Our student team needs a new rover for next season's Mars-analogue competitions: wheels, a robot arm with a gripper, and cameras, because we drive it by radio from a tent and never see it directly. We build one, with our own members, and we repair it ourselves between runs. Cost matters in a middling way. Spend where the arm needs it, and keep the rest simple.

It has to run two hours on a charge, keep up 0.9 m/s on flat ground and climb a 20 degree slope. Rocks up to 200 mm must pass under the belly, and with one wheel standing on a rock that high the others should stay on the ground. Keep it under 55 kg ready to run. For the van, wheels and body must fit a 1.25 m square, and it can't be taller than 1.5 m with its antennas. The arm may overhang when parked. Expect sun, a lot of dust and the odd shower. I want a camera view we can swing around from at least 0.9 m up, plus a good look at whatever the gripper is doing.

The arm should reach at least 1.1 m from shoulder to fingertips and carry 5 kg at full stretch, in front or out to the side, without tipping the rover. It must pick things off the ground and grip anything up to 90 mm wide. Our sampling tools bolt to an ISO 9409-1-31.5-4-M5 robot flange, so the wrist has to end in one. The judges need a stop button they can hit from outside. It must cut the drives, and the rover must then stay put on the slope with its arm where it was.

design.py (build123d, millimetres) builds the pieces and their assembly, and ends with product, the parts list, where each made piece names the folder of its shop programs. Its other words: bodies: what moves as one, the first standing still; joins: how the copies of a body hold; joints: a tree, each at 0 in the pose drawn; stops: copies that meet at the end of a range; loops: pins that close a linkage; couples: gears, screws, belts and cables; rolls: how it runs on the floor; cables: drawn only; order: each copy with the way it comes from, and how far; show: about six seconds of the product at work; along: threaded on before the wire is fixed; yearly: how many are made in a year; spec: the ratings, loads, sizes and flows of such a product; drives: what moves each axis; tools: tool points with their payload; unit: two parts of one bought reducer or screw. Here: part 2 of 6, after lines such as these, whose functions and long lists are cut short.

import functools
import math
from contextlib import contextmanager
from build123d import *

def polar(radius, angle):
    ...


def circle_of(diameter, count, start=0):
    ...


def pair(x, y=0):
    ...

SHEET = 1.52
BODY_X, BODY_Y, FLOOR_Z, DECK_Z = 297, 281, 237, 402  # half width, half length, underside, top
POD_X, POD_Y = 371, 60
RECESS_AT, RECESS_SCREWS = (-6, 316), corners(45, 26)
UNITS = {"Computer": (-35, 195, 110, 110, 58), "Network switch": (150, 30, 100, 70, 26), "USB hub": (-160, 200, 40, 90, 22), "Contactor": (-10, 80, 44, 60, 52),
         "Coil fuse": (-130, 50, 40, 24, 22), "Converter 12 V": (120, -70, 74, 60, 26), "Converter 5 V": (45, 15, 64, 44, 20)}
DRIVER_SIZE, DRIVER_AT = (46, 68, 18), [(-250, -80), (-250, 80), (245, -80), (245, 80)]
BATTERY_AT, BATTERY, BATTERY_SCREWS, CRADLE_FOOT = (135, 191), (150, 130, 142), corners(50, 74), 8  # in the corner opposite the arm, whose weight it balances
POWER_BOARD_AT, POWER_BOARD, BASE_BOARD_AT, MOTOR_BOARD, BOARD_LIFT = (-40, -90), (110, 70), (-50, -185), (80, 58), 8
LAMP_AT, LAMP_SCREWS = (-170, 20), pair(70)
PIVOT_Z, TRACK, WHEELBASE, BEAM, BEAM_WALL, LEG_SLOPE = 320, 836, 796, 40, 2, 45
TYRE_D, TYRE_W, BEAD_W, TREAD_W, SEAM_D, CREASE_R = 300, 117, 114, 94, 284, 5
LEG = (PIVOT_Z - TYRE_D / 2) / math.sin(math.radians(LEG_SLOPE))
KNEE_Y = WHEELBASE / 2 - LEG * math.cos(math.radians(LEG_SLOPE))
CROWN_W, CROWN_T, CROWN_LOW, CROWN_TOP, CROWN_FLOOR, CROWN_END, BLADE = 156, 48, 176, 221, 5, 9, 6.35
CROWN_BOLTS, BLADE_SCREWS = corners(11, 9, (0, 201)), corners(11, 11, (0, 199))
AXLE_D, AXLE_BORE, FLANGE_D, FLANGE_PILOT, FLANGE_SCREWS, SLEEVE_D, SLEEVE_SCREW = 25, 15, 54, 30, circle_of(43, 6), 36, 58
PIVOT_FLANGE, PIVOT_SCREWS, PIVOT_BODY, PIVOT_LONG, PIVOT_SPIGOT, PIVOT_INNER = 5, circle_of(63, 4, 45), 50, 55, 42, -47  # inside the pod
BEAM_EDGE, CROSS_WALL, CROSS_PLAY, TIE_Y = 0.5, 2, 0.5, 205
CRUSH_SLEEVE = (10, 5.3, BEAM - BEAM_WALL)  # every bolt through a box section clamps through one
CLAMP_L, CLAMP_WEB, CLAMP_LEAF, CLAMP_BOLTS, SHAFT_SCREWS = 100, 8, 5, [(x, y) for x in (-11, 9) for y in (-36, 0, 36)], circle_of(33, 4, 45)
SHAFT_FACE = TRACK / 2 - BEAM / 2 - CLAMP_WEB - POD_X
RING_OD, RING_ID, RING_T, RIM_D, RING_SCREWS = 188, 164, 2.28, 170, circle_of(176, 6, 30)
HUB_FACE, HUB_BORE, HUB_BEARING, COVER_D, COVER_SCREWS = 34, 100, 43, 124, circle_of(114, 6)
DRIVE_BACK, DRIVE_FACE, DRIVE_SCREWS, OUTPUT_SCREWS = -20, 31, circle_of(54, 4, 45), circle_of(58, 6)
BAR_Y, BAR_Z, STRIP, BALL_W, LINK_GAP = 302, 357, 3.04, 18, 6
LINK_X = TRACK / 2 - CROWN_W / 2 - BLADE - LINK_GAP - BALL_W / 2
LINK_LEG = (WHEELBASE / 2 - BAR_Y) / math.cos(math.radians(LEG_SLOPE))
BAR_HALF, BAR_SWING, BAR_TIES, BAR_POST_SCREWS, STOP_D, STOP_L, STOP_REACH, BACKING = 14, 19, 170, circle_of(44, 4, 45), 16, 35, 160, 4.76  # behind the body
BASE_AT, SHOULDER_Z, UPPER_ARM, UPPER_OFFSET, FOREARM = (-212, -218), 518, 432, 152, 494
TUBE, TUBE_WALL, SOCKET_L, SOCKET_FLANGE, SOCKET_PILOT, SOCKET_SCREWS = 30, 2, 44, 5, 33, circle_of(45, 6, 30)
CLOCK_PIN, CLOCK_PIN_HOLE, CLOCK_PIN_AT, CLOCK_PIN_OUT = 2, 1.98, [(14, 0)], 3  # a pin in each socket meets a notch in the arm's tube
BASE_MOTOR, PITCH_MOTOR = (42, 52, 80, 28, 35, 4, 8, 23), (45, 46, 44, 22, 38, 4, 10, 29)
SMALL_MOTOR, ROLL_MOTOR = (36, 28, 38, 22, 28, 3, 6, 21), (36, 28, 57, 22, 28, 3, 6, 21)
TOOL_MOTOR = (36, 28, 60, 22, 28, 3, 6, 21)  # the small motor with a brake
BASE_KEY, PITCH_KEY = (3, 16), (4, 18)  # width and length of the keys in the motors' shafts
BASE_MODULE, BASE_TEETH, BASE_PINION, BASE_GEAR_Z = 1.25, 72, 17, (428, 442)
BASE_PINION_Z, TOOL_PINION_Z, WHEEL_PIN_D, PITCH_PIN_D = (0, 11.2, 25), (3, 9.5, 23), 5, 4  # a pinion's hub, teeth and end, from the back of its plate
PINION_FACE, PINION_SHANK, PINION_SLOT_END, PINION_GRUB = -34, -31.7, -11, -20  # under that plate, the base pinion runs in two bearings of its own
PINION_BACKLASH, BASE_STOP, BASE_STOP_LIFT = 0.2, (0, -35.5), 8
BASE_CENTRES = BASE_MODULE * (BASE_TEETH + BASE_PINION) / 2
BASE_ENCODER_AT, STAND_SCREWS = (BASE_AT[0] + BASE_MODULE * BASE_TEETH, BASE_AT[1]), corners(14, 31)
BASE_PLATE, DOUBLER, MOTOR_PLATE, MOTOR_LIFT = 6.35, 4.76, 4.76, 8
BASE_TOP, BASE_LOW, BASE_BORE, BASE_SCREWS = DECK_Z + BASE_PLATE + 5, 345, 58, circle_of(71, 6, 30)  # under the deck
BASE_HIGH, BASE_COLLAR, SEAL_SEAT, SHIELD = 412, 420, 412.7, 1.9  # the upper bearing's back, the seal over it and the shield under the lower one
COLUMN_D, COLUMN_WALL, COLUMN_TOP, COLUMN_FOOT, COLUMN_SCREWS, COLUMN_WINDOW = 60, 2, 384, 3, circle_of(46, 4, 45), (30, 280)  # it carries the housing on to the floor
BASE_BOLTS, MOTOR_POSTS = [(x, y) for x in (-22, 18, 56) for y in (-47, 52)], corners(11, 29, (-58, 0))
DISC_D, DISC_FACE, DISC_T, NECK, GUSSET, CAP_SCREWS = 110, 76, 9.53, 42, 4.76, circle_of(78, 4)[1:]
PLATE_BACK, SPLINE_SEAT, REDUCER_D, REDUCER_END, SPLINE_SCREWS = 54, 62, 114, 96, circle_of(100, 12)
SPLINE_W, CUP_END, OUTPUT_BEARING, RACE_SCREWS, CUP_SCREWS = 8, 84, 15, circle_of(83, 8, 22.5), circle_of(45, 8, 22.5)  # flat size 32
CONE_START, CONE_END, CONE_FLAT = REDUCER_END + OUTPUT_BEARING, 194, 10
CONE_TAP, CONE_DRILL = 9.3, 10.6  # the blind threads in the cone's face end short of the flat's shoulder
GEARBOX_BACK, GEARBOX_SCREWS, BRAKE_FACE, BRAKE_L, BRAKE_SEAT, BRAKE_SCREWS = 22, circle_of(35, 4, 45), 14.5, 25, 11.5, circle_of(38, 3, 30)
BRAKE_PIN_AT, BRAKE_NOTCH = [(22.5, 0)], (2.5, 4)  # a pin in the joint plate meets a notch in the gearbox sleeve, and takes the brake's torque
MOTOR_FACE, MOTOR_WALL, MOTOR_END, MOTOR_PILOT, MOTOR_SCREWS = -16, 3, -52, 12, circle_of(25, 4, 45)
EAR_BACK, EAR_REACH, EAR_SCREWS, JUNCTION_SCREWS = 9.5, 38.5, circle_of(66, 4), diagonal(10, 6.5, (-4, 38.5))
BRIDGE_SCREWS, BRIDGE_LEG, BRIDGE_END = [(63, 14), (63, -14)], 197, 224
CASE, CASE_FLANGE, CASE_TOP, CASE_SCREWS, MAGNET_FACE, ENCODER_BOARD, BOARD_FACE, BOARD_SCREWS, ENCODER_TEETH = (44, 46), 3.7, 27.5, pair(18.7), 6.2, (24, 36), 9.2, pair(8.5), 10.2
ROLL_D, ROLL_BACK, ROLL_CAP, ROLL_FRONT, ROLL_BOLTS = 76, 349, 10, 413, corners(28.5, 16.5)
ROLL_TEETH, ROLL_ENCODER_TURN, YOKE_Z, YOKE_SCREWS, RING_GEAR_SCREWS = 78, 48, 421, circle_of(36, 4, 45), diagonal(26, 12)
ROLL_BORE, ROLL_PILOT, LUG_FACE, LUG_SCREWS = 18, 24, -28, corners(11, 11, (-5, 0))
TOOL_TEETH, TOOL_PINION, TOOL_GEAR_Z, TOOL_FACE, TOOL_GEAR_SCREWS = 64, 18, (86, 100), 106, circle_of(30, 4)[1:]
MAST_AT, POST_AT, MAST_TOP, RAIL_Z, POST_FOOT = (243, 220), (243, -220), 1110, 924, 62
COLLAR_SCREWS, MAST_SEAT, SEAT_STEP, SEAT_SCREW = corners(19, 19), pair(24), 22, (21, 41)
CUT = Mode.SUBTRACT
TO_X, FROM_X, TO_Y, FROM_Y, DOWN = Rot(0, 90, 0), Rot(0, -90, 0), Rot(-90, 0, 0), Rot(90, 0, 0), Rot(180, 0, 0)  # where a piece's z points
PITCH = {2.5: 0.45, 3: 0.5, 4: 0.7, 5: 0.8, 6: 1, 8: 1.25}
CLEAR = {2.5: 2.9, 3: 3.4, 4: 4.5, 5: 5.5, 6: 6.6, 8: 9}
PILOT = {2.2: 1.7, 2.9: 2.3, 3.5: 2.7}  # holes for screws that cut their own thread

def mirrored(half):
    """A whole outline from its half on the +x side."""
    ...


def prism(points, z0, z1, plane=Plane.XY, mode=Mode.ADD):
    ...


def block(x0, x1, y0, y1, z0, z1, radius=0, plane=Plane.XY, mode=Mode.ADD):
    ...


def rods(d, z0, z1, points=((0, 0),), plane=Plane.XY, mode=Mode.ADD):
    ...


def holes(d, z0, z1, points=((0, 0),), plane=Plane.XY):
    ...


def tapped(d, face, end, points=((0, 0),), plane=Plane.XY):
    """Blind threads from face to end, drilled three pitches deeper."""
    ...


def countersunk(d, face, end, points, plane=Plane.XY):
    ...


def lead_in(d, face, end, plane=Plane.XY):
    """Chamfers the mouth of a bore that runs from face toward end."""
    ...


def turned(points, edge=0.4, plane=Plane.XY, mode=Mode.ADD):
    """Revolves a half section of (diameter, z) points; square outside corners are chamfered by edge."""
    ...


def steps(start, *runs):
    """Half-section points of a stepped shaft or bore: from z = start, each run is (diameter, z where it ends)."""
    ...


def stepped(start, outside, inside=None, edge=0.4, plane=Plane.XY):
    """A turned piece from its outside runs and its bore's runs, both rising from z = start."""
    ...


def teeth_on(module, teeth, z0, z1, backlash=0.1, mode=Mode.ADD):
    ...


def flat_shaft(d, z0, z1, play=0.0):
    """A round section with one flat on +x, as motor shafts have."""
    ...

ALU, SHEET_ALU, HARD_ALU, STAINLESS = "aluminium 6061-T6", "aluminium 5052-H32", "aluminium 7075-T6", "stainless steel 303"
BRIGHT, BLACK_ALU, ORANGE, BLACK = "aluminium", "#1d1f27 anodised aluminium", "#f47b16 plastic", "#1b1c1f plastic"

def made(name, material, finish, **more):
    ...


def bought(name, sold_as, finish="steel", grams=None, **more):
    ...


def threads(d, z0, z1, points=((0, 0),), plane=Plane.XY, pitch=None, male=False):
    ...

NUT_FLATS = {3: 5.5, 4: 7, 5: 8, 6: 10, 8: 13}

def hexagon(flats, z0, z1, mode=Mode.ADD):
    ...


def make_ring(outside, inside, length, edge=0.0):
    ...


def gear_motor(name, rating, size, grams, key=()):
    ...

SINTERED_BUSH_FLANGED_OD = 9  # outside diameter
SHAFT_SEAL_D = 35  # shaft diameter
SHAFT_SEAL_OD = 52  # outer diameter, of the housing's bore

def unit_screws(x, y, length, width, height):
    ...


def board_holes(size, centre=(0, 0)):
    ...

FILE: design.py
@made("Camera recess", "PA12", BLACK)
def make_camera_recess():
    with BuildPart() as recess:
        block(-51, 51, -32, 32, 0, 3, 4)
        block(-38.5, 38.5, -20.5, 20.5, -20, 0, 3)
        block(-36, 36, -18, 18, -17.5, 3, 2, mode=CUT)
        holes(15, -20, 0)
        holes(CLEAR[2.5], -20, 0, pair(14))
        holes(CLEAR[3], 0, 3, RECESS_SCREWS)
    return recess.part


@bought("Small camera", "USB camera 38 x 38, 5 V 1 W", BLACK, 35, threads=threads(2.5, 0, -6, pair(14)) + threads(2.5, 19, 13, pair(12, -5), Plane.XZ))
def make_small_camera():
    with BuildPart() as camera:
        block(-19, 19, -19, 19, -20, 0, 3)
        turned([(0, 0), (14, 0), (14, 12), (10, 12), (10, 11), (0, 11)], 0)
        holes(2.5, 0, -6, pair(14))
        holes(2.5, 19, 13, pair(12, -5), Plane.XZ)
    return camera.part


@bought("Main switch", "lit rocker switch 30 x 23, snap-in, 2-pole, 16 A, 24 V", "#b0202a plastic", 12)
def make_main_switch():
    with BuildPart() as switch:
        block(-15.5, 15.5, -12, 12, 0, 2, 1.5)
        block(-13.5, 13.5, -10, 10, -20, 0)
        prism([(-10, 2), (10, 2), (10, 6), (0, 3.5), (-10, 3.5)], -8, 8, Plane.XZ)
        prism(mirrored([(13.5, -8), (14.1, -SHEET - 0.1), (13, -SHEET - 0.1)]), -3, 3, Plane.XZ)
    return switch.part


STOP_BUTTON = "emergency stop button 22 mm, 60 mm head, twist release, 2 NC"


@bought("Stop button body", STOP_BUTTON, "yellow plastic", 50, threads=threads(22, -13, 0, pitch=1.5, male=True))
def make_stop_button_body():
    with BuildPart() as body:
        stepped(-46, [(20, -13), (22, 0), (56, 1.5), (30, 12)])
    return body.part


@bought("Stop button head", STOP_BUTTON, "#c43a3a plastic", 20)
def make_stop_button_head():
    with BuildPart() as head:
        turned([(0, 12), (24, 12), (24, 24), (58, 26), (58, 34, 4), (30, 39, 20), (0, 39)], 0)
    return head.part


def make_panel_nut(d):
    with BuildPart() as part:
        hexagon(d + 5, 0, 5)
        holes(d, 0, 5)
    return part.part


bought("Stop button nut", "panel nut M22 x 1.5", "grey plastic", 4, threads=threads(22, 0, 5, pitch=1.5))(functools.partial(make_panel_nut, 22))
bought("Socket nut", "panel nut M20 x 1", BLACK, 3, threads=threads(20, 0, 5, pitch=1))(functools.partial(make_panel_nut, 20))


@bought("Mast socket", "circular connector 21 mm, panel socket, RJ45 feed-through, IP68", BLACK, 16, threads=threads(20, -12, 0, pitch=1, male=True) + threads(21, 2, 11, pitch=1, male=True))
@bought("Panel socket", "circular connector 21 mm, panel socket, 9 pins, IP68, 30 A", BLACK, 14, threads=threads(20, -12, 0, pitch=1, male=True) + threads(21, 2, 11, pitch=1, male=True))
def make_panel_socket():
    with BuildPart() as socket:
        stepped(-18, [(16, -12), (20, 0), (26, 2), (21, 11)], [(0, 4), (15, 11)])
    return socket.part


WHEEL_PLUG = "circular connector 21 mm, cable plug, 9 pins, IP68, 30 A"


def make_plug_ring(low, high, bore):
    with BuildPart() as ring:
        turned([(bore, low), (26, low), (26, high - 3), (22, high), (bore, high)])
        with PolarLocations(13.6, 12), Locations((0, 0, (low + high) / 2)):
            Cylinder(1.3, high - low, mode=CUT)
    return ring.part


bought("Plug coupling ring", WHEEL_PLUG, "#3f86dc plastic", 5, threads=threads(21, 2.5, 11, pitch=1))(functools.partial(make_plug_ring, 2.5, 18, 21))
bought("Plug gland nut", WHEEL_PLUG, "#5f9be0 plastic", 5)(functools.partial(make_plug_ring, 42, 58, 16))


@bought("Plug body", WHEEL_PLUG, BLACK, 14)
def make_plug_body():
    with BuildPart() as body:
        stepped(11, [(21, 18), (22, 42), (16, 58)], [(0, 40), (7, 58)], 0)
    return body.part


@bought("Mast plug", "circular connector 21 mm, cable plug with boot, RJ45, IP68", "#4c5563 plastic", 30, threads=threads(21, 2.5, 11, pitch=1))
def make_mast_plug():
    with BuildPart() as plug:
        turned([(21, 2.5), (28, 2.5), (28, 24), (24, 26), (24, 48), (17, 56), (17, 68), (20, 70), (20, 80), (6, 84), (6, 60), (0, 60), (0, 11), (21, 11)], 0)
    return plug.part


@bought("Service port", "USB panel socket 21 mm with cap", BLACK, 12, threads=threads(20, -12, 0, pitch=1, male=True))
def make_service_port():
    with BuildPart() as port:
        stepped(-18, [(16, -12), (20, 0)])
        block(-13, 13, -15, 15, 0, 3, 3)
        block(-6.5, 6.5, -3, 3, -6, 3, mode=CUT)
    return port.part


@bought("Charging socket", "panel socket M22 for battery charging, 2 pins, 16 A, IP67 with cap", BLACK, 20, threads=threads(22, -13, 0, pitch=1.5, male=True))
def make_charging_socket():
    with BuildPart() as socket:
        stepped(-20, [(16, -13), (22, 0), (28, 3), (25, 12)])
    return socket.part


@made("Blanking plug", "PA12", ORANGE)
def make_blanking_plug():
    with BuildPart() as plug:
        catch = -SHEET - 0.2
        turned([(0, 0), (19.2, 0), (19.2, -14), (21, -14), (21.8, -12.5), (21.8, 0), (31, 0), (31, 1.6), (29, 2.6), (0, 2.6)], 0)
        for plane in (Plane.XZ.rotated((0, 0, turn)) for turn in (0, 120, 240)):  # tongues that spring out under the deck
            block(7, 12, -11.6, catch + 1.2, -3.6, 3.6, 0, plane, CUT)
            prism([(9.4, -12.4), (10.6, -12.4), (10.6, catch - 5), (11.6, catch - 0.8), (11.6, catch), (9.4, catch)], -2.5, 2.5, plane)
    return plug.part


# ---------------------------------------------------------------- supply and control


def make_unit(length, width, height):
    with BuildPart() as unit:
        block(-length / 2, length / 2, -width / 2, width / 2, 0, height, 4)
        with Locations((0, 0, height)), GridLocations(8, 1, int(length / 8) - 2, 1):
            Box(4, width, 6, mode=CUT)
        holes(4, 0, 9, unit_screws(0, 0, length, width, height))
    return unit.part


for unit_name, unit_sold_as, unit_finish, unit_grams, unit_size in (
    ("Computer", "embedded computer with CAN, 12 V 40 W", "dark grey paint", 750, UNITS["Computer"][2:]),
    ("Network switch", "network switch, 5 ports with PoE, 12 V 20 W", "blue paint", 230, UNITS["Network switch"][2:]),
    ("USB hub", "powered USB 3 hub, 4 ports, 5 V 4 A", "dark grey paint", 110, UNITS["USB hub"][2:]),
    ("Contactor", "contactor 24 V coil, 100 A, with coil diode", BLACK, 260, UNITS["Contactor"][2:]),
    ("Coil fuse", "blade fuse holder with 2 A fuse, 32 V", BLACK, 18, UNITS["Coil fuse"][2:]),
    ("Converter 12 V", "DC converter 24 V to 12 V, 10 A", BRIGHT, 220, UNITS["Converter 12 V"][2:]),
    ("Converter 5 V", "DC converter 24 V to 5 V, 5 A", BRIGHT, 90, UNITS["Converter 5 V"][2:]),
    ("Motor driver", "brushless motor driver 24 V 30 A, CAN, with brake output", "red paint", 85, DRIVER_SIZE),
):
    bought(unit_name, unit_sold_as, unit_finish, unit_grams, threads=threads(4, 0, 9, unit_screws(0, 0, *unit_size)))(functools.partial(make_unit, *unit_size))


@bought("Battery", "lithium-ion battery 25.2 V 40 Ah, 1008 Wh, 56 cells 21700, with protection board, thermistor, 60 A main fuse and a charging lead with its own 15 A fuse", "#2456a8 plastic", 5500)
def make_battery():
    with BuildPart() as battery:
        block(-BATTERY[0] / 2, BATTERY[0] / 2, -BATTERY[1] / 2, BATTERY[1] / 2, 0, BATTERY[2], 6)
    return battery.part


@made("Battery cradle", "PA12", BLACK)
def make_battery_cradle():
    with BuildPart() as cradle:
        x, y, high = BATTERY[0] / 2 + 0.3, BATTERY[1] / 2 + 0.3, BATTERY[2]
        for z0, z1 in ((0, 12), (high - 14, high + 3)):
            block(-x - 2.2, x + 2.2, -y - 2.2, y + 2.2, z0, z1, 8)
        for u, v in BATTERY_SCREWS:
            for reach, top in ((y + 5, high + 3), (abs(v) + 6, CRADLE_FOOT)):
                block(u - 10, u + 10, math.copysign(y - 6, v), math.copysign(reach, v), 0, top, 2)
        block(-x, x, -y, y, 0, high, 6, mode=CUT)
        for u in (-1, 1):
            block(u * 8, u * (x - 16), 16 - y, y - 16, high, high + 3, 8, mode=CUT)
        holes(4.95, 0, CRADLE_FOOT, BATTERY_SCREWS)
    return cradle.part


def make_board(size, points, d=3.2):
    with BuildPart() as board:
        block(-size[0] / 2, size[0] / 2, -size[1] / 2, size[1] / 2, 0, 1.6)
        holes(d, 0, 1.6, points)
    return board.part


@made("Power board", "FR4", "green")
def make_power_board():
    return make_board(POWER_BOARD, board_holes(POWER_BOARD))


@made("Motor board", "FR4", "green")
def make_motor_board():
    return make_board(MOTOR_BOARD, board_holes(MOTOR_BOARD))


@bought("Status lamp", "LED lamp bar, red, 24 V 3 W", "red plastic", 40, threads=threads(4, 0, -8, LAMP_SCREWS))
def make_status_lamp():
    with BuildPart() as lamp:
        block(-85, 85, -9, 9, -10, 0, 4)
        holes(4, 0, -8, LAMP_SCREWS)
        holes(13, 0, -3)
    return lamp.part


# ---------------------------------------------------------------- rockers and differential


@made("Pivot housing", ALU, BRIGHT)
def make_pivot_housing():
    with BuildPart() as housing:
        stepped(-PIVOT_LONG - PIVOT_SPIGOT, [(PIVOT_BODY - 2 * CROSS_WALL - 0.2, -PIVOT_LONG), (PIVOT_BODY, 0), (74, PIVOT_FLANGE)],
                [(42.8, PIVOT_INNER - 1), (42, PIVOT_INNER + 12.1), (37, PIVOT_FLANGE - 12), (42, PIVOT_FLANGE)])
        holes(CLEAR[4], 0, PIVOT_FLANGE, PIVOT_SCREWS)
    return housing.part


@made("Pivot shaft", "alloy steel 42CrMo4", "zinc steel")
def make_pivot_shaft():
    with BuildPart() as shaft:
        end = PIVOT_INNER - 9
        stepped(end, [(20, SHAFT_FACE - 14), (26, SHAFT_FACE - 7), (44, SHAFT_FACE), (18, SHAFT_FACE + 3)], [(12, SHAFT_FACE + 3)])
        holes(5, SHAFT_FACE - 7, SHAFT_FACE, SHAFT_SCREWS)
    return shaft.part


@made("Pivot spacer", ALU, BRIGHT)
def make_pivot_spacer():  # the lock nut clamps both inner rings through it
    return make_ring(26, 20.2, PIVOT_FLANGE - PIVOT_INNER - 24, 0.3)


@made("Cross tube", ALU, BRIGHT)
def make_cross_tube():
    return make_ring(PIVOT_BODY, PIVOT_BODY - 2 * CROSS_WALL, 2 * (POD_X - PIVOT_LONG - CROSS_PLAY))


@made("Rocker clamp", ALU, BRIGHT)
def make_rocker_clamp():
    with BuildPart() as clamp:
        back, high = -BEAM / 2 - CLAMP_WEB, BEAM / 2 + CLAMP_LEAF
        block(back, BEAM / 2 - 2, -CLAMP_L / 2, CLAMP_L / 2, -high, high)
        block(-BEAM / 2, BEAM, -CLAMP_L, CLAMP_L, -BEAM / 2 - 0.05, BEAM / 2 + 0.05, mode=CUT)
        holes(18.05, back, 0, plane=Plane.YZ)
        countersunk(5, -BEAM / 2, back, SHAFT_SCREWS, Plane.YZ)
        countersunk(5, high, -high, CLAMP_BOLTS)
    return clamp.part


def box_section(z0, z1):
    block(-BEAM / 2, BEAM / 2, -BEAM / 2, BEAM / 2, z0, z1, BEAM_EDGE)
    block(BEAM_WALL - BEAM / 2, BEAM / 2 - BEAM_WALL, BEAM_WALL - BEAM / 2, BEAM / 2 - BEAM_WALL, z0, z1, mode=CUT)


def mitre(z, side):
    """Cuts the end at z to half the leg's slope, so that the +y side is the longer."""
    split(bisect_by=Plane((0, 0, z), z_dir=(0, -math.sin(math.radians(LEG_SLOPE / 2)), side * math.cos(math.radians(LEG_SLOPE / 2)))), keep=Keep.BOTTOM)


def sleeve_holes(points):
    """A crush sleeve drops through the +y wall and stands on the other."""
    holes(CRUSH_SLEEVE[0] + 0.2, -BEAM, 0, points, Plane.XZ)
    holes(CLEAR[5], 0, BEAM, points, Plane.XZ)


@made("Rocker beam", ALU, BRIGHT)
def make_rocker_beam():
    with BuildPart() as beam:
        box_section(-KNEE_Y - BEAM, KNEE_Y + BEAM)
        mitre(KNEE_Y, 1)
        mitre(-KNEE_Y, -1)
        sleeve_holes(CLAMP_BOLTS)
    return beam.part


@made("Beam stub", ALU, BRIGHT)
def make_beam_stub():
    with BuildPart() as stub:
        box_section(CROWN_LOW + CROWN_FLOOR, LEG + BEAM)
        mitre(LEG, 1)
        sleeve_holes(CROWN_BOLTS)
    return stub.part


@made("Fork crown", ALU, BRIGHT)
def make_fork_crown():
    with BuildPart() as crown:
        block(-CROWN_W / 2, CROWN_W / 2, -CROWN_T / 2, CROWN_T / 2, CROWN_LOW, CROWN_TOP)
        block(CROWN_END - CROWN_W / 2, CROWN_W / 2 - CROWN_END, -BEAM / 2 - 0.1, BEAM / 2 + 0.1, CROWN_LOW + CROWN_FLOOR, CROWN_TOP, 7, mode=CUT)
        holes(24, CROWN_LOW, CROWN_TOP, pair(48))
        holes(CLEAR[5], -BEAM, BEAM, CROWN_BOLTS, Plane.XZ)
        holes(5, -CROWN_W, CROWN_W, BLADE_SCREWS, Plane.YZ)
    return crown.part


def blade():
    prism(mirrored([(17, 0), (16, 120, 200), (CROWN_T / 2, CROWN_LOW, 20), (CROWN_T / 2, CROWN_TOP, 2)]), 0, BLADE)
    rods(FLANGE_D, 0, BLADE)
    holes(FLANGE_PILOT + 0.2, 0, BLADE)
    holes(CLEAR[4], 0, BLADE, FLANGE_SCREWS)
    holes(CLEAR[5], 0, BLADE, BLADE_SCREWS)


@made("Fork blade", ALU, BLACK_ALU)
def make_fork_blade():
    with BuildPart() as part:
        blade()
    return part.part


@made("Link blade", ALU, BLACK_ALU)
def make_link_blade():
    with BuildPart() as part:
        blade()
        holes(5.2, 0, BLADE, [(0, LINK_LEG)])
    return part.part


@bought("Cable tie", "releasable nylon cable tie 4.8 x 300", BLACK, 1.2, material="PA6", flexible=True)
def make_cable_tie():
    with BuildPart() as tie:
        for grow, mode in ((1.2, Mode.ADD), (0, CUT)):
            half = BEAM / 2 + grow
            prism(mirrored([(half, -half, grow), (half, half, grow), (2.5, half + 7, 3 + grow)]), -2.4, 2.4, mode=mode)
        block(8, 15, BEAM / 2 + 4, BEAM / 2 + 10, -4, 4)
    return tie.part


@made("Differential post", STAINLESS, "stainless steel")
def make_differential_post():
    with BuildPart() as post:
        near = BAR_Y - BODY_Y - BALL_W / 2 - STRIP - 1
        end = near + BALL_W + 2 * STRIP + 2.2
        stepped(0, [(54, 6), (18, near), (11.95, end)])
        tapped(6, end, end - 13)
        holes(4, 0, 6, BAR_POST_SCREWS)
    return post.part


@made("Differential hub", "phosphor bronze", "bronze")
def make_differential_hub():
    with BuildPart() as hub:
        stepped(-BALL_W / 2 - STRIP - 0.9, [(16.8, -BALL_W / 2), (24, BALL_W / 2), (16.8, BALL_W / 2 + STRIP + 0.9)], [(12, BALL_W / 2 + STRIP + 0.9)])
    return hub.part


@made("Differential strip", ALU, BRIGHT)
def make_differential_strip():
    with BuildPart() as strip:
        prism(mirrored([(BAR_TIES, -BAR_HALF), (LINK_X + 8, -8, 7), (LINK_X + 8, 8, 7), (BAR_TIES, BAR_HALF)]), 0, STRIP)
        holes(17, 0, STRIP)
        holes(5.2, 0, STRIP, pair(LINK_X) + pair(BAR_TIES))
    return strip.part


@bought("Large washer M6", "large washer M6, 6.4 x 18 x 1.6", "stainless steel", 2.8)
def make_large_washer():
    return make_ring(18, 6.4, 1.6)


ROD_END = "female rod end M6, wide ball 18, bore 5, 26 degrees of tilt"
ROD_END_REACH = 32


@bought("Rod end housing", ROD_END, BLACK, 14, threads=threads(6, ROD_END_REACH, 14, plane=Plane.XZ))
def make_rod_end_housing():
    with BuildPart() as housing:
        rods(20, -3, 3)
        turned([(0, 8), (5.8, 8), (5.8, 11), (10, 15), (10, ROD_END_REACH), (0, ROD_END_REACH)], 0, Plane.XZ)
        Sphere(6.4, mode=CUT)
        holes(6, 14, ROD_END_REACH, plane=Plane.XZ)
    return housing.part


@bought("Rod end ball", ROD_END, "steel", 7)
def make_rod_end_ball():
    with BuildPart() as ball:
        Sphere(6.35)
        rods(7, -BALL_W / 2, BALL_W / 2)
        holes(5.05, -BALL_W, BALL_W)
    return ball.part


LINK_ROD = 75


@bought("Thin nut M6", "ISO4035 M6", "stainless steel")
def make_thin_nut():
    with BuildPart() as part:
        hexagon(NUT_FLATS[6], 0, 3.2)
        holes(6, 0, 3.2)
    return part.part


@bought("Link rod", f"ROD M6x{LINK_ROD}", "stainless steel")
def make_link_rod():
    with BuildPart() as rod:
        stepped(-LINK_ROD, [(6, 0)])
    return rod.part


# ---------------------------------------------------------------- wheels


TYRE_SEAT, TYRE_KEY = RIM_D / 2 + 0.1, 10.2
CROWN_R = ((TREAD_W / 2) ** 2 + ((TYRE_D - SEAM_D) / 2) ** 2) / (TYRE_D - SEAM_D)
SEAM_AT = (SEAM_D / 2 + 0.4, TREAD_W / 2 + 5.5)  # the middle of the seam's round groove
CREASE_SETS = 12


def over_tread(lift, angle, turn):
    x, z = polar(CROWN_R + lift, angle)
    return Vector(*polar(TYRE_D / 2 - CROWN_R + x, turn), z)


# Three creases that repeat: each runs from a seam toward the middle of the tread, and fades out
CREASES = [(over_tread(CREASE_R - 0.4, 19, turn), over_tread(CREASE_R + 0.3, end, turn + lean)) for turn, lean, end in ((2, 1, 1), (13, -1, 6), (22, -0.5, 3))]


def tyre_sketch():
    with BuildSketch(Plane.XZ) as sketch:
        with BuildLine():
            ring, seam = RING_OD / 2 + 2, SEAM_D / 2
            for way in (1, -1):
                Polyline((TYRE_SEAT, 0), (TYRE_SEAT, way * BEAD_W / 2), (ring, way * BEAD_W / 2), (ring + 7, way * TYRE_W / 2), (ring + 17, way * TYRE_W / 2))
                TangentArc((ring + 17, way * TYRE_W / 2), (seam, way * TREAD_W / 2), tangent=(1, 0))
            ThreePointArc((seam, TREAD_W / 2), (TYRE_D / 2, 0), (seam, -TREAD_W / 2))
        make_face()
        fillet([v for v in sketch.vertices() if abs(v.X - ring) < 0.01], 18)
    return sketch.sketch


@made("Tyre", "foam", "#26292d foam")
def make_tyre():
    with BuildPart() as crease:
        with BuildSketch(Plane.XZ):
            with BuildLine():
                RadiusArc((CREASE_R, 0), (0, -CREASE_R), CREASE_R)
                Polyline((0, -CREASE_R), (0, 45), (CREASE_R, 45), (CREASE_R, 0))
            make_face()
        revolve(axis=Axis.Z)
    with BuildPart() as tyre:
        revolve(tyre_sketch(), Axis.Z)
        for side in (Pos(), DOWN):
            with Locations(side * Pos(0, 0, SEAM_AT[1])):
                Torus(SEAM_AT[0], CREASE_R, mode=CUT)
            with Locations(*(side * Rot(0, 0, 360 * k / CREASE_SETS) * Location(Plane(start, z_dir=end - start)) for k in range(CREASE_SETS) for start, end in CREASES)):
                add(crease.part, mode=CUT)
        holes(TYRE_KEY, -BEAD_W, BEAD_W, RING_SCREWS)
    return tyre.part


@made("Rim", "PA12", "#111214 plastic")
def make_rim():  # the seats of both hub covers are bored in one pass
    with BuildPart() as rim:
        stepped(-BEAD_W / 2, [(RIM_D, BEAD_W / 2)], [(RING_ID + 1, -HUB_FACE), (HUB_BORE, HUB_FACE), (RING_ID + 1, BEAD_W / 2)], 0)
        turned([(HUB_BORE, 3.5 - HUB_FACE), (RING_ID + 1, 3.5 - HUB_FACE), (RING_ID + 1, HUB_FACE - 3.5), (HUB_BORE, HUB_FACE - 3.5)], 0, mode=CUT)
        rods(10, -HUB_FACE, HUB_FACE, COVER_SCREWS)
        rods(10, -BEAD_W / 2, BEAD_W / 2, RING_SCREWS)
        for side in (1, -1):
            holes(PILOT[3.5], side * HUB_FACE, side * (HUB_FACE - 16), COVER_SCREWS)
            holes(PILOT[3.5], side * BEAD_W / 2, side * (BEAD_W / 2 - 16), RING_SCREWS)
    return rim.part


@made("Rim ring", ALU, BRIGHT)
def make_rim_ring():
    with BuildPart() as ring:
        stepped(0, [(RING_OD, RING_T)], [(RING_ID, RING_T)], 0)
        holes(3.8, 0, RING_T, RING_SCREWS)
    return ring.part


def hub_cover(boss):
    stepped(DRIVE_FACE, [(HUB_BORE - 0.05, HUB_FACE), (COVER_D, HUB_FACE + 2.5), (boss, HUB_BEARING)], [(37, HUB_BEARING - 9), (42, HUB_BEARING)])
    holes(3.8, HUB_FACE, HUB_BEARING, COVER_SCREWS)


@made("Inner hub cover", ALU, "#121316 anodised aluminium")
def make_inner_hub_cover():
    with BuildPart() as cover:
        hub_cover(54)
    return cover.part


@made("Outer hub cover", ALU, "#121316 anodised aluminium")
def make_outer_hub_cover():
    with BuildPart() as cover:
        hub_cover(70)
        holes(CLEAR[4], DRIVE_FACE, HUB_BEARING, OUTPUT_SCREWS)
    return cover.part


WHEEL_DRIVE = "brushless planetary actuator 24 V 150 W, 36 to 1, 12 N m rated, 30 N m peak, 80 rpm, encoder, power-off brake 20 N m"


@bought("Wheel motor case", WHEEL_DRIVE, "black paint", 970, threads=threads(4, DRIVE_BACK, DRIVE_BACK + 9, DRIVE_SCREWS))
def make_wheel_motor_case():
    with BuildPart() as case:
        stepped(DRIVE_BACK, [(90, 8), (82, DRIVE_FACE - 9)], [(30, DRIVE_BACK + 3), (0, DRIVE_FACE - 19), (50.1, DRIVE_FACE - 9)], 1)
        holes(4, DRIVE_BACK, DRIVE_BACK + 9, DRIVE_SCREWS)
    return case.part

@bought("Wheel motor output", WHEEL_DRIVE, "steel", 130, threads=threads(4, DRIVE_FACE, DRIVE_FACE - 8.5, OUTPUT_SCREWS))
def make_wheel_motor_output():
    with BuildPart() as output:
        stepped(DRIVE_FACE - 18.9, [(50, DRIVE_FACE - 8.5), (68, DRIVE_FACE), (36.95, DRIVE_FACE + 2)])
        holes(4, DRIVE_FACE, DRIVE_FACE - 8.5, OUTPUT_SCREWS)
    return output.part


@made("Drive axle", HARD_ALU, BRIGHT)
def make_drive_axle():
    """Its z points inward, like that of the axle flange."""
    with BuildPart() as axle:
        end = CROWN_W / 2 + 4
        stepped(-DRIVE_BACK - 2.5, [(29.95, -DRIVE_BACK), (66, 6 - DRIVE_BACK), (29, HUB_BEARING - 9), (AXLE_D, end)], [(AXLE_BORE, end)])
        holes(CLEAR[4], -DRIVE_BACK, 6 - DRIVE_BACK, DRIVE_SCREWS)
        holes(5, -AXLE_D, AXLE_D, [(0, SLEEVE_SCREW)], Plane.YZ)
    return axle.part


def make_sleeve_grommet(hole, cable):
    with BuildPart() as sleeve:
        turned([(cable, -9), (hole - 1, -9), (hole + 0.4, -7), (hole + 0.4, 0), (hole + 5, 0), (hole + 5, 2.5), (hole, 2.5), (cable + 3, 6), (cable, 6)], 0)
    return sleeve.part


for grommet_name, hole_d, cable_d in (("Axle grommet", AXLE_BORE, 6), ("Loom grommet", ROLL_BORE, 14.5)):  # slit, to go round a cable that has its plug on
    bought(grommet_name, f"slit rubber sleeve grommet for a {hole_d} mm hole, {cable_d} mm inside", "black rubber", 2, material="rubber")(functools.partial(make_sleeve_grommet, hole_d, cable_d))


AXLE_SLEEVE = [(29, HUB_BEARING + 1.5), (SLEEVE_D, CROWN_W / 2 - 6), (FLANGE_D, CROWN_W / 2), (FLANGE_PILOT, CROWN_W / 2 + 4)]


@made("Axle flange", ALU, BRIGHT)
def make_axle_flange():
    with BuildPart() as flange:
        stepped(HUB_BEARING, AXLE_SLEEVE, [(AXLE_D + 0.03, CROWN_W / 2 + 4)])
        holes(4, CROWN_W / 2 - 6, CROWN_W / 2, FLANGE_SCREWS)
        for side in (1, -1):
            countersunk(5, side * SLEEVE_D / 2, 0, [(0, SLEEVE_SCREW)], Plane.YZ)
    return flange.part


@made("Axle stub", ALU, BRIGHT)
def make_axle_stub():
    with BuildPart() as stub:
        stepped(HUB_BEARING - 9, [(AXLE_D, HUB_BEARING), *AXLE_SLEEVE], [(0, HUB_BEARING + 8), (22, CROWN_W / 2 + 4)])
        holes(4, CROWN_W / 2 - 6, CROWN_W / 2, FLANGE_SCREWS)
    return stub.part


@made("Axle cap", ALU, BRIGHT)
def make_axle_cap():
    with BuildPart() as cap:
        stepped(-2, [(FLANGE_PILOT, 0), (FLANGE_D - 1, 3), (33, 7)], [(26, 7)])
        holes(CLEAR[4], 0, 3, FLANGE_SCREWS)
    return cap.part


# ---------------------------------------------------------------- encoders


@made("Encoder case", "PA12", ORANGE)
def make_encoder_case():
    with BuildPart() as case:
        block(-15.5, 15.5, -CASE[1] / 2, CASE[1] / 2, 0, CASE_TOP, 2)
        block(-CASE[0] / 2, CASE[0] / 2, -8, 8, 0, CASE_FLANGE, 3)
        block(-13, 13, -20.5, 20.5, 0, CASE_TOP, 1, mode=CUT)
        for x, _ in BOARD_SCREWS:
            block(x - math.copysign(2.5, x), math.copysign(14, x), -3, 3, BOARD_FACE + 1.6, CASE_TOP)
        block(-7, 7, -CASE[1], -10, 3, 15, mode=CUT)  # the plug's window
        holes(PILOT[2.2], BOARD_FACE, CASE_TOP, BOARD_SCREWS)
        holes(3.2, 0, CASE_FLANGE, CASE_SCREWS)
    return case.part


@made("Encoder lid", "PA12", ORANGE)
def make_encoder_lid():
    with BuildPart() as lid:
        block(-15.5, 15.5, -CASE[1] / 2, CASE[1] / 2, 0, 2, 2)
        chamfer(lid.edges().group_by(Axis.Z)[-1], 0.6)
        holes(2.4, 0, 2, BOARD_SCREWS)
    return lid.part


@made("Encoder board", "FR4", "green")
def make_encoder_board():
    return make_board(ENCODER_BOARD, BOARD_SCREWS, 2.4)


@made("Encoder shaft", STAINLESS, "stainless steel")
def make_encoder_shaft():
    with BuildPart() as shaft:
        stepped(-ENCODER_TEETH - 6, [(4.96, 0.2), (9, MAGNET_FACE)], [(0, MAGNET_FACE - 3), (6.1, MAGNET_FACE)], 0.3)
    return shaft.part


@made("Magnet stem", ALU, BRIGHT)
def make_magnet_stem():
    with BuildPart() as stem:
        stepped(CONE_END - 9, [(5.95, CONE_END), (10, BRIDGE_END + MAGNET_FACE)], [(0, BRIDGE_END + MAGNET_FACE - 3), (6.1, BRIDGE_END + MAGNET_FACE)], 0.3)
    return stem.part


def encoder_gear(module, teeth):
    teeth_on(module, teeth, -ENCODER_TEETH - 6, -ENCODER_TEETH, 0.25)
    rods(12, -ENCODER_TEETH, -8.2)
    holes(5.1, -ENCODER_TEETH - 6, 0)


@made("Base encoder gear", "PA12", ORANGE)
def make_base_encoder_gear():
    with BuildPart() as gear:
        encoder_gear(BASE_MODULE, BASE_TEETH)
    return gear.part


@made("Roll encoder wheel", "PA12", BLACK)
def make_roll_encoder_wheel():
    with BuildPart() as wheel:
        encoder_gear(1, ROLL_TEETH)
        with BuildSketch():
            Circle(ROLL_TEETH / 2 - 5.5)
            Circle(8, mode=CUT)
            with PolarLocations(20, 5, 18):
                Rectangle(32, 5, mode=CUT)
        extrude(amount=-20, mode=CUT)
    return wheel.part


@made("Tool encoder gear", "PA12", "#2b2c2e plastic")
def make_tool_encoder_gear():
    with BuildPart() as gear:
        encoder_gear(1, TOOL_TEETH)
    return gear.part


def encoder_seat(plane):
    """The holes of a wall 6 thick that carries a bush and an encoder case."""
    holes(SINTERED_BUSH_FLANGED_OD + 0.2, -6, 0, plane=plane)
    holes(PILOT[2.9], -6, 0, CASE_SCREWS, plane)


# ---------------------------------------------------------------- base axis


def base_holes(thick, screw):
    holes(BASE_BORE + 0.2, 0, thick)
    holes(BASE_MOTOR[0] + 1, 0, thick, [(-BASE_CENTRES, 0)])
    block(-90, -BASE_CENTRES, -(BASE_MOTOR[0] + 1) / 2, (BASE_MOTOR[0] + 1) / 2, 0, thick, mode=CUT)
    holes(screw, 0, thick, BASE_SCREWS)
    holes(CLEAR[6], 0, thick, BASE_BOLTS)


@made("Base plate", ALU, BRIGHT)
def make_base_plate():
    with BuildPart() as plate:
        block(-77, 65, -57, 62, 0, BASE_PLATE, 4)
        base_holes(BASE_PLATE, CLEAR[5])
        holes(4, 0, BASE_PLATE, MOTOR_POSTS)
    return plate.part


@made("Arm doubler", ALU, BRIGHT)
def make_arm_doubler():
    with BuildPart() as doubler:
        block(-76, 65, -56, 66, 0, DOUBLER, 4)
        base_holes(DOUBLER, CLEAR[5])
    return doubler.part


@made("Base motor plate", ALU, BRIGHT)
def make_base_motor_plate():
    with BuildPart() as plate:
        block(-BASE_CENTRES - 20, -BASE_CENTRES + 20, -36, 36, 0, MOTOR_PLATE, 4)
        holes(24.5, 0, MOTOR_PLATE, [(-BASE_CENTRES, 0)])
        holes(CLEAR[4], 0, MOTOR_PLATE, MOTOR_POSTS + [(x - BASE_CENTRES, y) for x, y in circle_of(BASE_MOTOR[4], 4, 45)])
    return plate.part


COLUMN_SEAT, COLUMN_LOW = COLUMN_D - 2 * COLUMN_WALL - 0.2, FLOOR_Z + SHEET + COLUMN_FOOT


@made("Base column", ALU, BRIGHT)
def make_base_column():  # deck and floor take the arm's moment as two forces in their own planes
    with BuildPart() as column:
        stepped(COLUMN_LOW, [(COLUMN_D, COLUMN_TOP)], [(COLUMN_D - 2 * COLUMN_WALL, COLUMN_TOP)], 0)
        holes(25, 0, COLUMN_D, [(0, COLUMN_WINDOW[1])], Plane.YZ)
    return column.part


@made("Column foot", ALU, BRIGHT)
def make_column_foot():
    with BuildPart() as foot:
        stepped(0, [(COLUMN_D, COLUMN_FOOT), (COLUMN_SEAT, 18)], [(37, 18)])
        holes(4, 0, 18, COLUMN_SCREWS)
    return foot.part


@made("Grease shield", ALU, BRIGHT)
def make_grease_shield():  # turns with the spindle, and closes the housing but for a narrow gap
    return make_ring(46.4, 25.15, SHIELD)


@made("Base housing", ALU, BRIGHT)
def make_base_housing():
    with BuildPart() as housing:
        stepped(BASE_LOW - 3, [(COLUMN_SEAT, COLUMN_TOP), (BASE_BORE, BASE_TOP - 5), (82, BASE_TOP), (60, BASE_COLLAR)],
                [(47, BASE_LOW + 15), (42, BASE_HIGH - 15), (47, SEAL_SEAT), (SHAFT_SEAL_OD, BASE_COLLAR)])
        holes(CLEAR[5], BASE_TOP - 5, BASE_TOP, BASE_SCREWS)
        holes(BASE_MOTOR[0] + 2, BASE_TOP - 5, BASE_TOP, [(-BASE_CENTRES, 0)])  # room for the pinion housing
    return housing.part


@made("Base spindle", "steel C45", "steel")
def make_base_spindle():
    with BuildPart() as spindle:
        low, top = BASE_GEAR_Z
        stepped(BASE_LOW - 12, [(25, BASE_HIGH), (SHAFT_SEAL_D, low - 7), (55, low), (SOCKET_PILOT, top + 4)], [(16, top + 4)])
        holes(4, low - 7, low, SOCKET_SCREWS)
    return spindle.part


@made("Base gear", HARD_ALU, "grey steel")
def make_base_gear():
    with BuildPart() as gear:
        teeth_on(BASE_MODULE, BASE_TEETH, *BASE_GEAR_Z)
        holes(SOCKET_PILOT + 0.05, *BASE_GEAR_Z)
        holes(CLEAR[4], *BASE_GEAR_Z, SOCKET_SCREWS)
        holes(5, *BASE_GEAR_Z, [BASE_STOP])
    return gear.part


@made("Base pinion", "steel C45", "steel")
def make_base_pinion():
    with BuildPart() as part:
        hub, low, top = BASE_PINION_Z
        journals = [(14.98, PINION_SHANK), (14.98, hub - 9), (15.01, hub - 7), (15.01, hub)]  # the lower bearing slides on, the upper is pressed on
        turned([*journals, (17.5, hub), (17.5, low + 1), *steps(PINION_SHANK, (BASE_MOTOR[6] + 0.02, PINION_SLOT_END + 1), (0, low + 1))[::-1]], 0.3)
        teeth_on(BASE_MODULE, BASE_PINION, low, top, PINION_BACKLASH)
        block(-BASE_KEY[0] / 2, BASE_KEY[0] / 2, PINION_FACE, PINION_SLOT_END, 0, 8, 1.3, Plane.YZ, CUT)
        holes(3, 0, -8, [(0, PINION_GRUB)], Plane.YZ)  # the set screw, opposite the key
    return part.part


@made("Pinion housing", ALU, BRIGHT)
def make_pinion_housing():  # its bearings keep the tooth force off the gear motor's shaft
    with BuildPart() as housing:
        stepped(PINION_FACE, [(BASE_MOTOR[0], 0)], [(28.03, PINION_SHANK + 7), (24, -7), (28, 0)])
        holes(CLEAR[4], PINION_FACE, 0, circle_of(BASE_MOTOR[4], 4, 45))
        holes(7, 0, -BASE_MOTOR[0], [(0, PINION_GRUB)], Plane.YZ)
    return housing.part


@made("Encoder stand", "PA12", BLACK)
def make_encoder_stand():
    with BuildPart() as stand:
        high = BASE_GEAR_Z[0] + 1 - ENCODER_TEETH - DECK_Z
        block(-24.5, 24.5, -42, 42, -6, high, 4)
        block(-22.5, 22.5, -24.5, 24.5, 0, high, mode=CUT)
        block(-7.5, 7.5, -39.5, 0, 3, high, mode=CUT)  # the lead's way
        encoder_seat(Plane.XY)
        holes(PILOT[3.5], high, high - 14, STAND_SCREWS)
    return stand.part


@made("Turret cap", "PA12", ORANGE)
def make_turret_cap():
    with BuildPart() as cap:
        turned([(68, 0), (68, 22, 2), (22, 22), (22, 19.5), (63, 19.5), (63, 0)], 0)
        rods(11, 0, 3, CAP_SCREWS)
        holes(CLEAR[3], 0, 3, CAP_SCREWS)
    return cap.part


gear_motor("Base motor", "25 rpm, 12 N m, holding brake 12 N m at the shaft", BASE_MOTOR, 760, BASE_KEY)
gear_motor("Roll motor", "200 rpm, 1.1 N m", ROLL_MOTOR, 310)
gear_motor("Pitch motor", "12 rpm, 20 N m, holding brake", PITCH_MOTOR, 580, PITCH_KEY)
gear_motor("Tool motor", "55 rpm, 1.6 N m, holding brake 2 N m at the shaft", TOOL_MOTOR, 270)
gear_motor("Grip motor", "160 rpm, 0.8 N m", SMALL_MOTOR, 200)


# ---------------------------------------------------------------- shoulder and elbow


@made("Joint disc", ALU, BRIGHT)
def make_joint_disc():
    with BuildPart() as disc:
        rods(DISC_D, 0, DISC_T)
        prism([(20, -51.2), (SPLINE_SEAT + 1, -NECK - 3), (SPLINE_SEAT + 1, NECK + 3), (20, 51.2)], 0, DISC_T)
        holes(SOCKET_PILOT + 0.2, 0, DISC_T)
        holes(CLEAR[4], 0, DISC_T, SOCKET_SCREWS)
        holes(3, 0, DISC_T, CAP_SCREWS)
    return disc.part


@made("Joint plate", ALU, BRIGHT)
def make_joint_plate():  # its seat and all its holes are machined after the bracket is welded
    with BuildPart() as plate:
        top, foot = SPLINE_SEAT + 1, DISC_FACE - DISC_T
        with BuildSketch(Plane.XY.offset(PLATE_BACK)) as sketch:
            Circle(REDUCER_D / 2 + 2)
            Rectangle(foot, 2 * NECK, align=(Align.MIN, Align.CENTER))
            Rectangle(40, 70, align=(Align.CENTER, Align.MAX))
            fillet([v for v in sketch.vertices() if abs(math.hypot(v.X, v.Y) - REDUCER_D / 2 - 2) < 0.01 and v.X + abs(v.Y) > 10 and abs(v.Y) > 1], 7)
        extrude(amount=top - PLATE_BACK)
        holes(REDUCER_D + 0.05, SPLINE_SEAT, top)
        holes(25.03, PLATE_BACK, top)
        holes(CLEAR[4], PLATE_BACK, top, SPLINE_SCREWS)
        holes(4, PLATE_BACK, top, EAR_SCREWS)
        holes(CLOCK_PIN_HOLE, PLATE_BACK, top, BRAKE_PIN_AT)
        countersunk(4, SPLINE_SEAT, PLATE_BACK, GEARBOX_SCREWS)
        tapped(3, top, top - 6, BRIDGE_SCREWS + [(y, -x) for x, y in BRIDGE_SCREWS])
    return plate.part


@made("Gusset", ALU, BRIGHT)
def make_gusset():
    with BuildPart() as gusset:
        prism([(0, 5), (5, 0), (30, 0), (30, 3), (3, 30), (0, 30)], 0, GUSSET)
    return gusset.part


@made("Reducer housing", ALU, "#6b665f steel")
def make_reducer_housing():
    with BuildPart() as housing:
        seat = SPLINE_SEAT + SPLINE_W
        stepped(SPLINE_SEAT + 0.2, [(REDUCER_D, REDUCER_END - 6), (102, REDUCER_END + 2)], [(110.02, seat), (88, seat + 1.2), (84, CUP_END + 1), (60, REDUCER_END), (95.02, REDUCER_END + 2)], 0.3)
        tapped(4, seat, seat + 10, SPLINE_SCREWS)
        tapped(4, REDUCER_END, REDUCER_END - 6.5, RACE_SCREWS)
    return housing.part


@bought("Reducer O-ring", "ORING 85x1.5", "black rubber")
def make_reducer_o_ring():
    with BuildPart() as ring:
        Torus(43.25, 0.75)
    return ring.part


STRAIN_WAVE = "strain wave reducer, flat cup component set 32, 160 to 1, 137 N m at 700 rpm"


@bought("Circular spline", STRAIN_WAVE, "grey steel", 250)
def make_circular_spline():
    with BuildPart() as spline:
        stepped(SPLINE_SEAT, [(110, SPLINE_SEAT + SPLINE_W)], [(81.5, SPLINE_SEAT + SPLINE_W)])
        holes(CLEAR[4], SPLINE_SEAT, CUP_END, SPLINE_SCREWS)
    return spline.part


@bought("Flexspline", STRAIN_WAVE, "bright steel", 100)
def make_flexspline():
    with BuildPart() as cup:
        stepped(SPLINE_SEAT + 0.5, [(81, CUP_END - 0.5), (56, CUP_END)], [(79.4, CUP_END - 5), (26, CUP_END)], 0)
        turned([(56, CUP_END - 5), (79.4, CUP_END - 5), (79.4, CUP_END - 1.3), (56, CUP_END - 1.3)], 0, mode=CUT)
        holes(CLEAR[5], CUP_END - 5, CUP_END, CUP_SCREWS)
    return cup.part


WAVE_HUB = SPLINE_SEAT + 13


@bought("Wave generator", STRAIN_WAVE, "bright steel", 160)
def make_wave_generator():
    with BuildPart() as plug:
        stepped(SPLINE_SEAT + 1, [(79, SPLINE_SEAT + SPLINE_W), (26, WAVE_HUB)], [(11.02, WAVE_HUB)])
        block(0, 7.3, -2.02, 2.02, SPLINE_SEAT, WAVE_HUB, mode=CUT)
    return plug.part


CROSSED_ROLLER = "bolted crossed roller bearing 35 x 95 x 15, sealed, plain holes, static 22.3 kN, 736 N m"


@bought("Output bearing outer ring", CROSSED_ROLLER, "ground steel", 371)
def make_output_bearing_outer_ring():
    with BuildPart() as ring:
        stepped(REDUCER_END, [(95, CONE_START)], [(66.1, CONE_START)])
        holes(CLEAR[4], REDUCER_END, CONE_START, RACE_SCREWS)
        holes(8, CONE_START - 4.4, CONE_START, RACE_SCREWS)
    return ring.part


@bought("Output bearing inner ring", CROSSED_ROLLER, "ground steel", 249)
def make_output_bearing_inner_ring():
    with BuildPart() as ring:
        stepped(REDUCER_END, [(59, REDUCER_END + 0.6), (66, CONE_START)], [(35, CONE_START)])
        holes(CLEAR[5], REDUCER_END, CONE_START, CUP_SCREWS)
    return ring.part


@made("Output spacer", ALU, BRIGHT)
def make_output_spacer():
    with BuildPart() as part:
        stepped(CUP_END - 3, [(25.97, CUP_END), (56, REDUCER_END), (34.97, REDUCER_END + 4)], [(20, REDUCER_END), (0, REDUCER_END + 4)])
        holes(CLEAR[5], CUP_END, REDUCER_END, CUP_SCREWS)
    return part.part


CONE_FLAT_PLANE = Plane((CONE_FLAT, 0, UPPER_OFFSET), (0, 0, 1), (1, 0, 0))
CONE_SECTION = [(16, CONE_START - 4), (34.97, CONE_START - 4), (34.97, CONE_START), (64, CONE_START), (64, CONE_START + 0.8), (73, CONE_START + 0.8), (73, CONE_START + 12),
                (66, UPPER_OFFSET), (40, CONE_END), (6, CONE_END), (6, CONE_END - 12), (0, CONE_END - 12), (0, CONE_START + 12), (16, CONE_START + 12)]


@made("Output cone", ALU, "polished aluminium")
def make_output_cone():
    with BuildPart() as cone:
        turned(CONE_SECTION)
        block(CONE_FLAT, 40, -40, 40, UPPER_OFFSET - 28.2, CONE_END, mode=CUT)
        holes(SOCKET_PILOT + 0.05, 0, -2.5, plane=CONE_FLAT_PLANE)
        tapped(4, 0, -10, SOCKET_SCREWS, CONE_FLAT_PLANE)
        holes(5, CONE_START, CONE_START + CONE_TAP, CUP_SCREWS)
        holes(5 - PITCH[5], CONE_START + CONE_TAP, CONE_START + CONE_DRILL, CUP_SCREWS)
    return cone.part


GEARBOX = "planetary gearbox 42 mm, 4 to 1, 4 N m"
OUTRUNNER = "brushless outrunner motor 4236, 24 V 200 W, 0.32 N m, 200 KV, Hall encoder, long shaft 6"
BRAKE = "power-off holding brake with steel flange, 0.5 N m, 24 V 7 W, D-bore 6"


@bought("Gearbox case", GEARBOX, "black steel", 150, threads=threads(4, PLATE_BACK, PLATE_BACK - 8, GEARBOX_SCREWS))
def make_gearbox_case():
    with BuildPart() as case:
        stepped(GEARBOX_BACK, [(42, PLATE_BACK), (25, PLATE_BACK + 2)], [(8, GEARBOX_BACK + 0.4), (14.1, PLATE_BACK + 2)])
        holes(4, PLATE_BACK, PLATE_BACK - 8, GEARBOX_SCREWS)
    return case.part


@bought("Gearbox input", GEARBOX, "steel", 15)
def make_gearbox_input():
    with BuildPart() as sun:
        rods(14, GEARBOX_BACK + 0.5, GEARBOX_BACK + 15)
        extrude(**flat_shaft(6, GEARBOX_BACK, GEARBOX_BACK + 12, 0.01), mode=CUT)
    return sun.part


@bought("Gearbox output", GEARBOX, "steel", 45, threads=threads(4, WAVE_HUB - 0.3, WAVE_HUB - 11))
def make_gearbox_output():
    with BuildPart() as shaft:
        stepped(GEARBOX_BACK + 15.2, [(14, SPLINE_SEAT + 1), (11, WAVE_HUB - 0.3)], [(0, WAVE_HUB - 11), (4, WAVE_HUB - 0.3)], 0.3)
        block(4, 7, -2, 2, SPLINE_SEAT + 2, WAVE_HUB - 1)  # its key
    return shaft.part


@bought("Large washer M4", "large washer M4, 4.3 x 12 x 1", "stainless steel", 0.8)
def make_large_washer_m4():
    return make_ring(12, 4.3, 1)


@bought("Joint motor stator", OUTRUNNER, "black paint", 110, threads=threads(3, MOTOR_FACE, MOTOR_FACE - 6, MOTOR_SCREWS))
def make_joint_motor_stator():
    with BuildPart() as stator:
        stepped(MOTOR_END + 8, [(36, MOTOR_FACE - 6), (43, MOTOR_FACE), (MOTOR_PILOT, MOTOR_FACE + 2)], [(6.1, MOTOR_FACE + 2)])
        holes(3, MOTOR_FACE, MOTOR_FACE - 6, MOTOR_SCREWS)
    return stator.part


@bought("Joint motor rotor", OUTRUNNER, "#0e0e10 paint", 85)
def make_joint_motor_rotor():
    with BuildPart() as rotor:
        turned([(0, MOTOR_END), (12, MOTOR_END), (12, MOTOR_END + 1.5), (20, MOTOR_END + 1.5), (20, MOTOR_END), (34, MOTOR_END), (44, MOTOR_END + 5), (44, MOTOR_FACE - 6.5),
                (37, MOTOR_FACE - 6.5), (37, MOTOR_END + 7), (6, MOTOR_END + 7), (6, MOTOR_FACE + 4), (0, MOTOR_FACE + 4)], 0)
        extrude(**flat_shaft(6, MOTOR_FACE + 4, GEARBOX_BACK + 11))
        holes(5, MOTOR_END, MOTOR_END + 7, circle_of(29, 6))
    return rotor.part


@bought("Brake body", BRAKE, "zinc steel", 177)
def make_brake_body():
    with BuildPart() as body:
        stepped(BRAKE_FACE - BRAKE_L, [(46, BRAKE_FACE)], [(11, BRAKE_FACE - 6.1), (33, BRAKE_FACE - 1.9), (11, BRAKE_FACE)], 0.3)
        holes(3.2, BRAKE_FACE - BRAKE_L, BRAKE_FACE, BRAKE_SCREWS)
    return body.part


@bought("Brake rotor", BRAKE, "black linings", 13)
def make_brake_rotor():
    with BuildPart() as rotor:
        stepped(BRAKE_FACE - 10, [(10.5, BRAKE_FACE - 6), (32, BRAKE_FACE - 2)], edge=0)
        extrude(**flat_shaft(6, 0, BRAKE_FACE, 0.01), mode=CUT)
    return rotor.part


@made("Gearbox sleeve", ALU, BRIGHT)
def make_gearbox_sleeve():  # centres brake and motor on the gearbox, and leads the brake's heat to the joint plate
    with BuildPart() as sleeve:
        wall = GEARBOX_BACK - 2
        stepped(BRAKE_SEAT, [(50, wall), (46, PLATE_BACK)], [(46.05, BRAKE_FACE), (12, wall), (42.03, PLATE_BACK)], 0.3)
        holes(3, BRAKE_FACE, wall, BRAKE_SCREWS)
        block(0, EAR_REACH, -BRAKE_NOTCH[0] / 2, BRAKE_NOTCH[0] / 2, PLATE_BACK - BRAKE_NOTCH[1], PLATE_BACK, mode=CUT)
    return sleeve.part


@made("Motor adapter", "PA12", ORANGE)
def make_motor_adapter():
    with BuildPart() as adapter:
        turned([(50.6, BRAKE_FACE), (60, BRAKE_FACE), (68, BRAKE_FACE + 12), (68, PLATE_BACK), (61, PLATE_BACK), (61, BRAKE_FACE + 14), (50.6, BRAKE_FACE + 4)], 0)
        rods(11, BRAKE_FACE, PLATE_BACK, EAR_SCREWS)
        block(-17, 9, -50, -28, PLATE_BACK - 25, PLATE_BACK - 6)  # the leads' junction box
        block(-11, 3, -50, -40, PLATE_BACK - 22, PLATE_BACK - 9, mode=CUT)
        holes(7, -18, -10, [(-43.5, PLATE_BACK - 13)], Plane.YZ)
        holes(PILOT[2.2], 43, 50, JUNCTION_SCREWS, Plane.XZ)
        holes(CLEAR[4], BRAKE_FACE, PLATE_BACK, EAR_SCREWS)
    return adapter.part


@made("Junction lid", "PA12", ORANGE)
def make_junction_lid():
    with BuildPart() as lid:
        block(-17, 9, PLATE_BACK - 25, PLATE_BACK - 6, 0, 2, 2)
        holes(2.4, 0, 2, JUNCTION_SCREWS)
    return lid.part


@made("Elbow brake housing", ALU, "#f47b16 anodised aluminium")
@made("Shoulder brake housing", ALU, BLACK_ALU)
def make_brake_housing():
    with BuildPart() as housing:
        with BuildSketch(Plane.XY.offset(EAR_BACK)) as ears:
            Circle(27)
            with PolarLocations(EAR_REACH - 10, 4):
                SlotOverall(20, 11)
            fillet([v for v in ears.vertices() if math.hypot(v.X, v.Y) < 28], 5)
        extrude(amount=BRAKE_FACE - EAR_BACK)
        turned([(0, MOTOR_FACE), (47, MOTOR_FACE), (54, MOTOR_FACE + 4.5), (54, EAR_BACK), (0, EAR_BACK)], 0)
        for d, z in ((MOTOR_PILOT + 0.02, MOTOR_FACE), (47.5, MOTOR_FACE + MOTOR_WALL), (50.02, BRAKE_SEAT)):
            holes(d, z, BRAKE_FACE)
        lead_in(50.02, BRAKE_FACE, 0)
        lead_in(MOTOR_PILOT + 0.02, MOTOR_FACE, 0)
        holes(CLEAR[4], 0, BRAKE_FACE, EAR_SCREWS)
        holes(CLEAR[3], MOTOR_FACE, 0, MOTOR_SCREWS)
        holes(7, 20, 30, [(0, -4)], Plane.YZ)  # the brake's leads
    return housing.part


@made("Elbow bridge", "PA12", ORANGE)
@made("Shoulder bridge", "PA12", "#4a4f57 plastic")
def make_bridge():
    with BuildPart() as bridge:
        foot, leg = SPLINE_SEAT + 1, BRIDGE_LEG
        prism([(58.5, foot), (73, foot), (73, leg + 6, 6), (-24, leg + 6), (-24, leg), (67, leg, 3), (67, foot + 11), (58.5, foot + 11)], -20, 20, Plane.XZ)
        for side in (1, -1):
            block(side * 14, side * 24, -12, 12, leg + 6, BRIDGE_END)
        holes(14, leg, leg + 6)
        holes(PILOT[2.9], BRIDGE_END, BRIDGE_END - 9, CASE_SCREWS)
        holes(CLEAR[3], foot, foot + 11, BRIDGE_SCREWS)
        holes(7, leg - 3, leg + 6, BRIDGE_SCREWS)  # the key's way to those screws
    return bridge.part


@made("Tube socket", ALU, "polished aluminium")
def make_tube_socket():
    with BuildPart() as socket:
        stepped(-2, [(SOCKET_PILOT, 0), (56, SOCKET_FLANGE), (35, SOCKET_L)], [(24, SOCKET_FLANGE), (TUBE + 0.15, SOCKET_L)])
        holes(CLEAR[4], 0, SOCKET_FLANGE, SOCKET_SCREWS)
        holes(CLOCK_PIN_HOLE, -2, SOCKET_FLANGE, CLOCK_PIN_AT)
    return socket.part


def make_tube(length, notched):
    with BuildPart() as tube:
        stepped(0, [(TUBE, length)], [(TUBE - 2 * TUBE_WALL, length)], 0)
        for z in (0, length) * notched:
            block(0, TUBE, -CLOCK_PIN / 2 - 0.03, CLOCK_PIN / 2 + 0.03, z - CLOCK_PIN_OUT - 1, z + CLOCK_PIN_OUT + 1, mode=CUT)
    return tube.part


UPPER_TUBE, FORE_TUBE = UPPER_ARM - 2 * (CONE_FLAT + SOCKET_FLANGE), ROLL_BACK - DISC_FACE - 2 * SOCKET_FLANGE
MAST_FOOT, POST_TOP = FLOOR_Z + SHEET + SEAT_STEP, RAIL_Z + 14
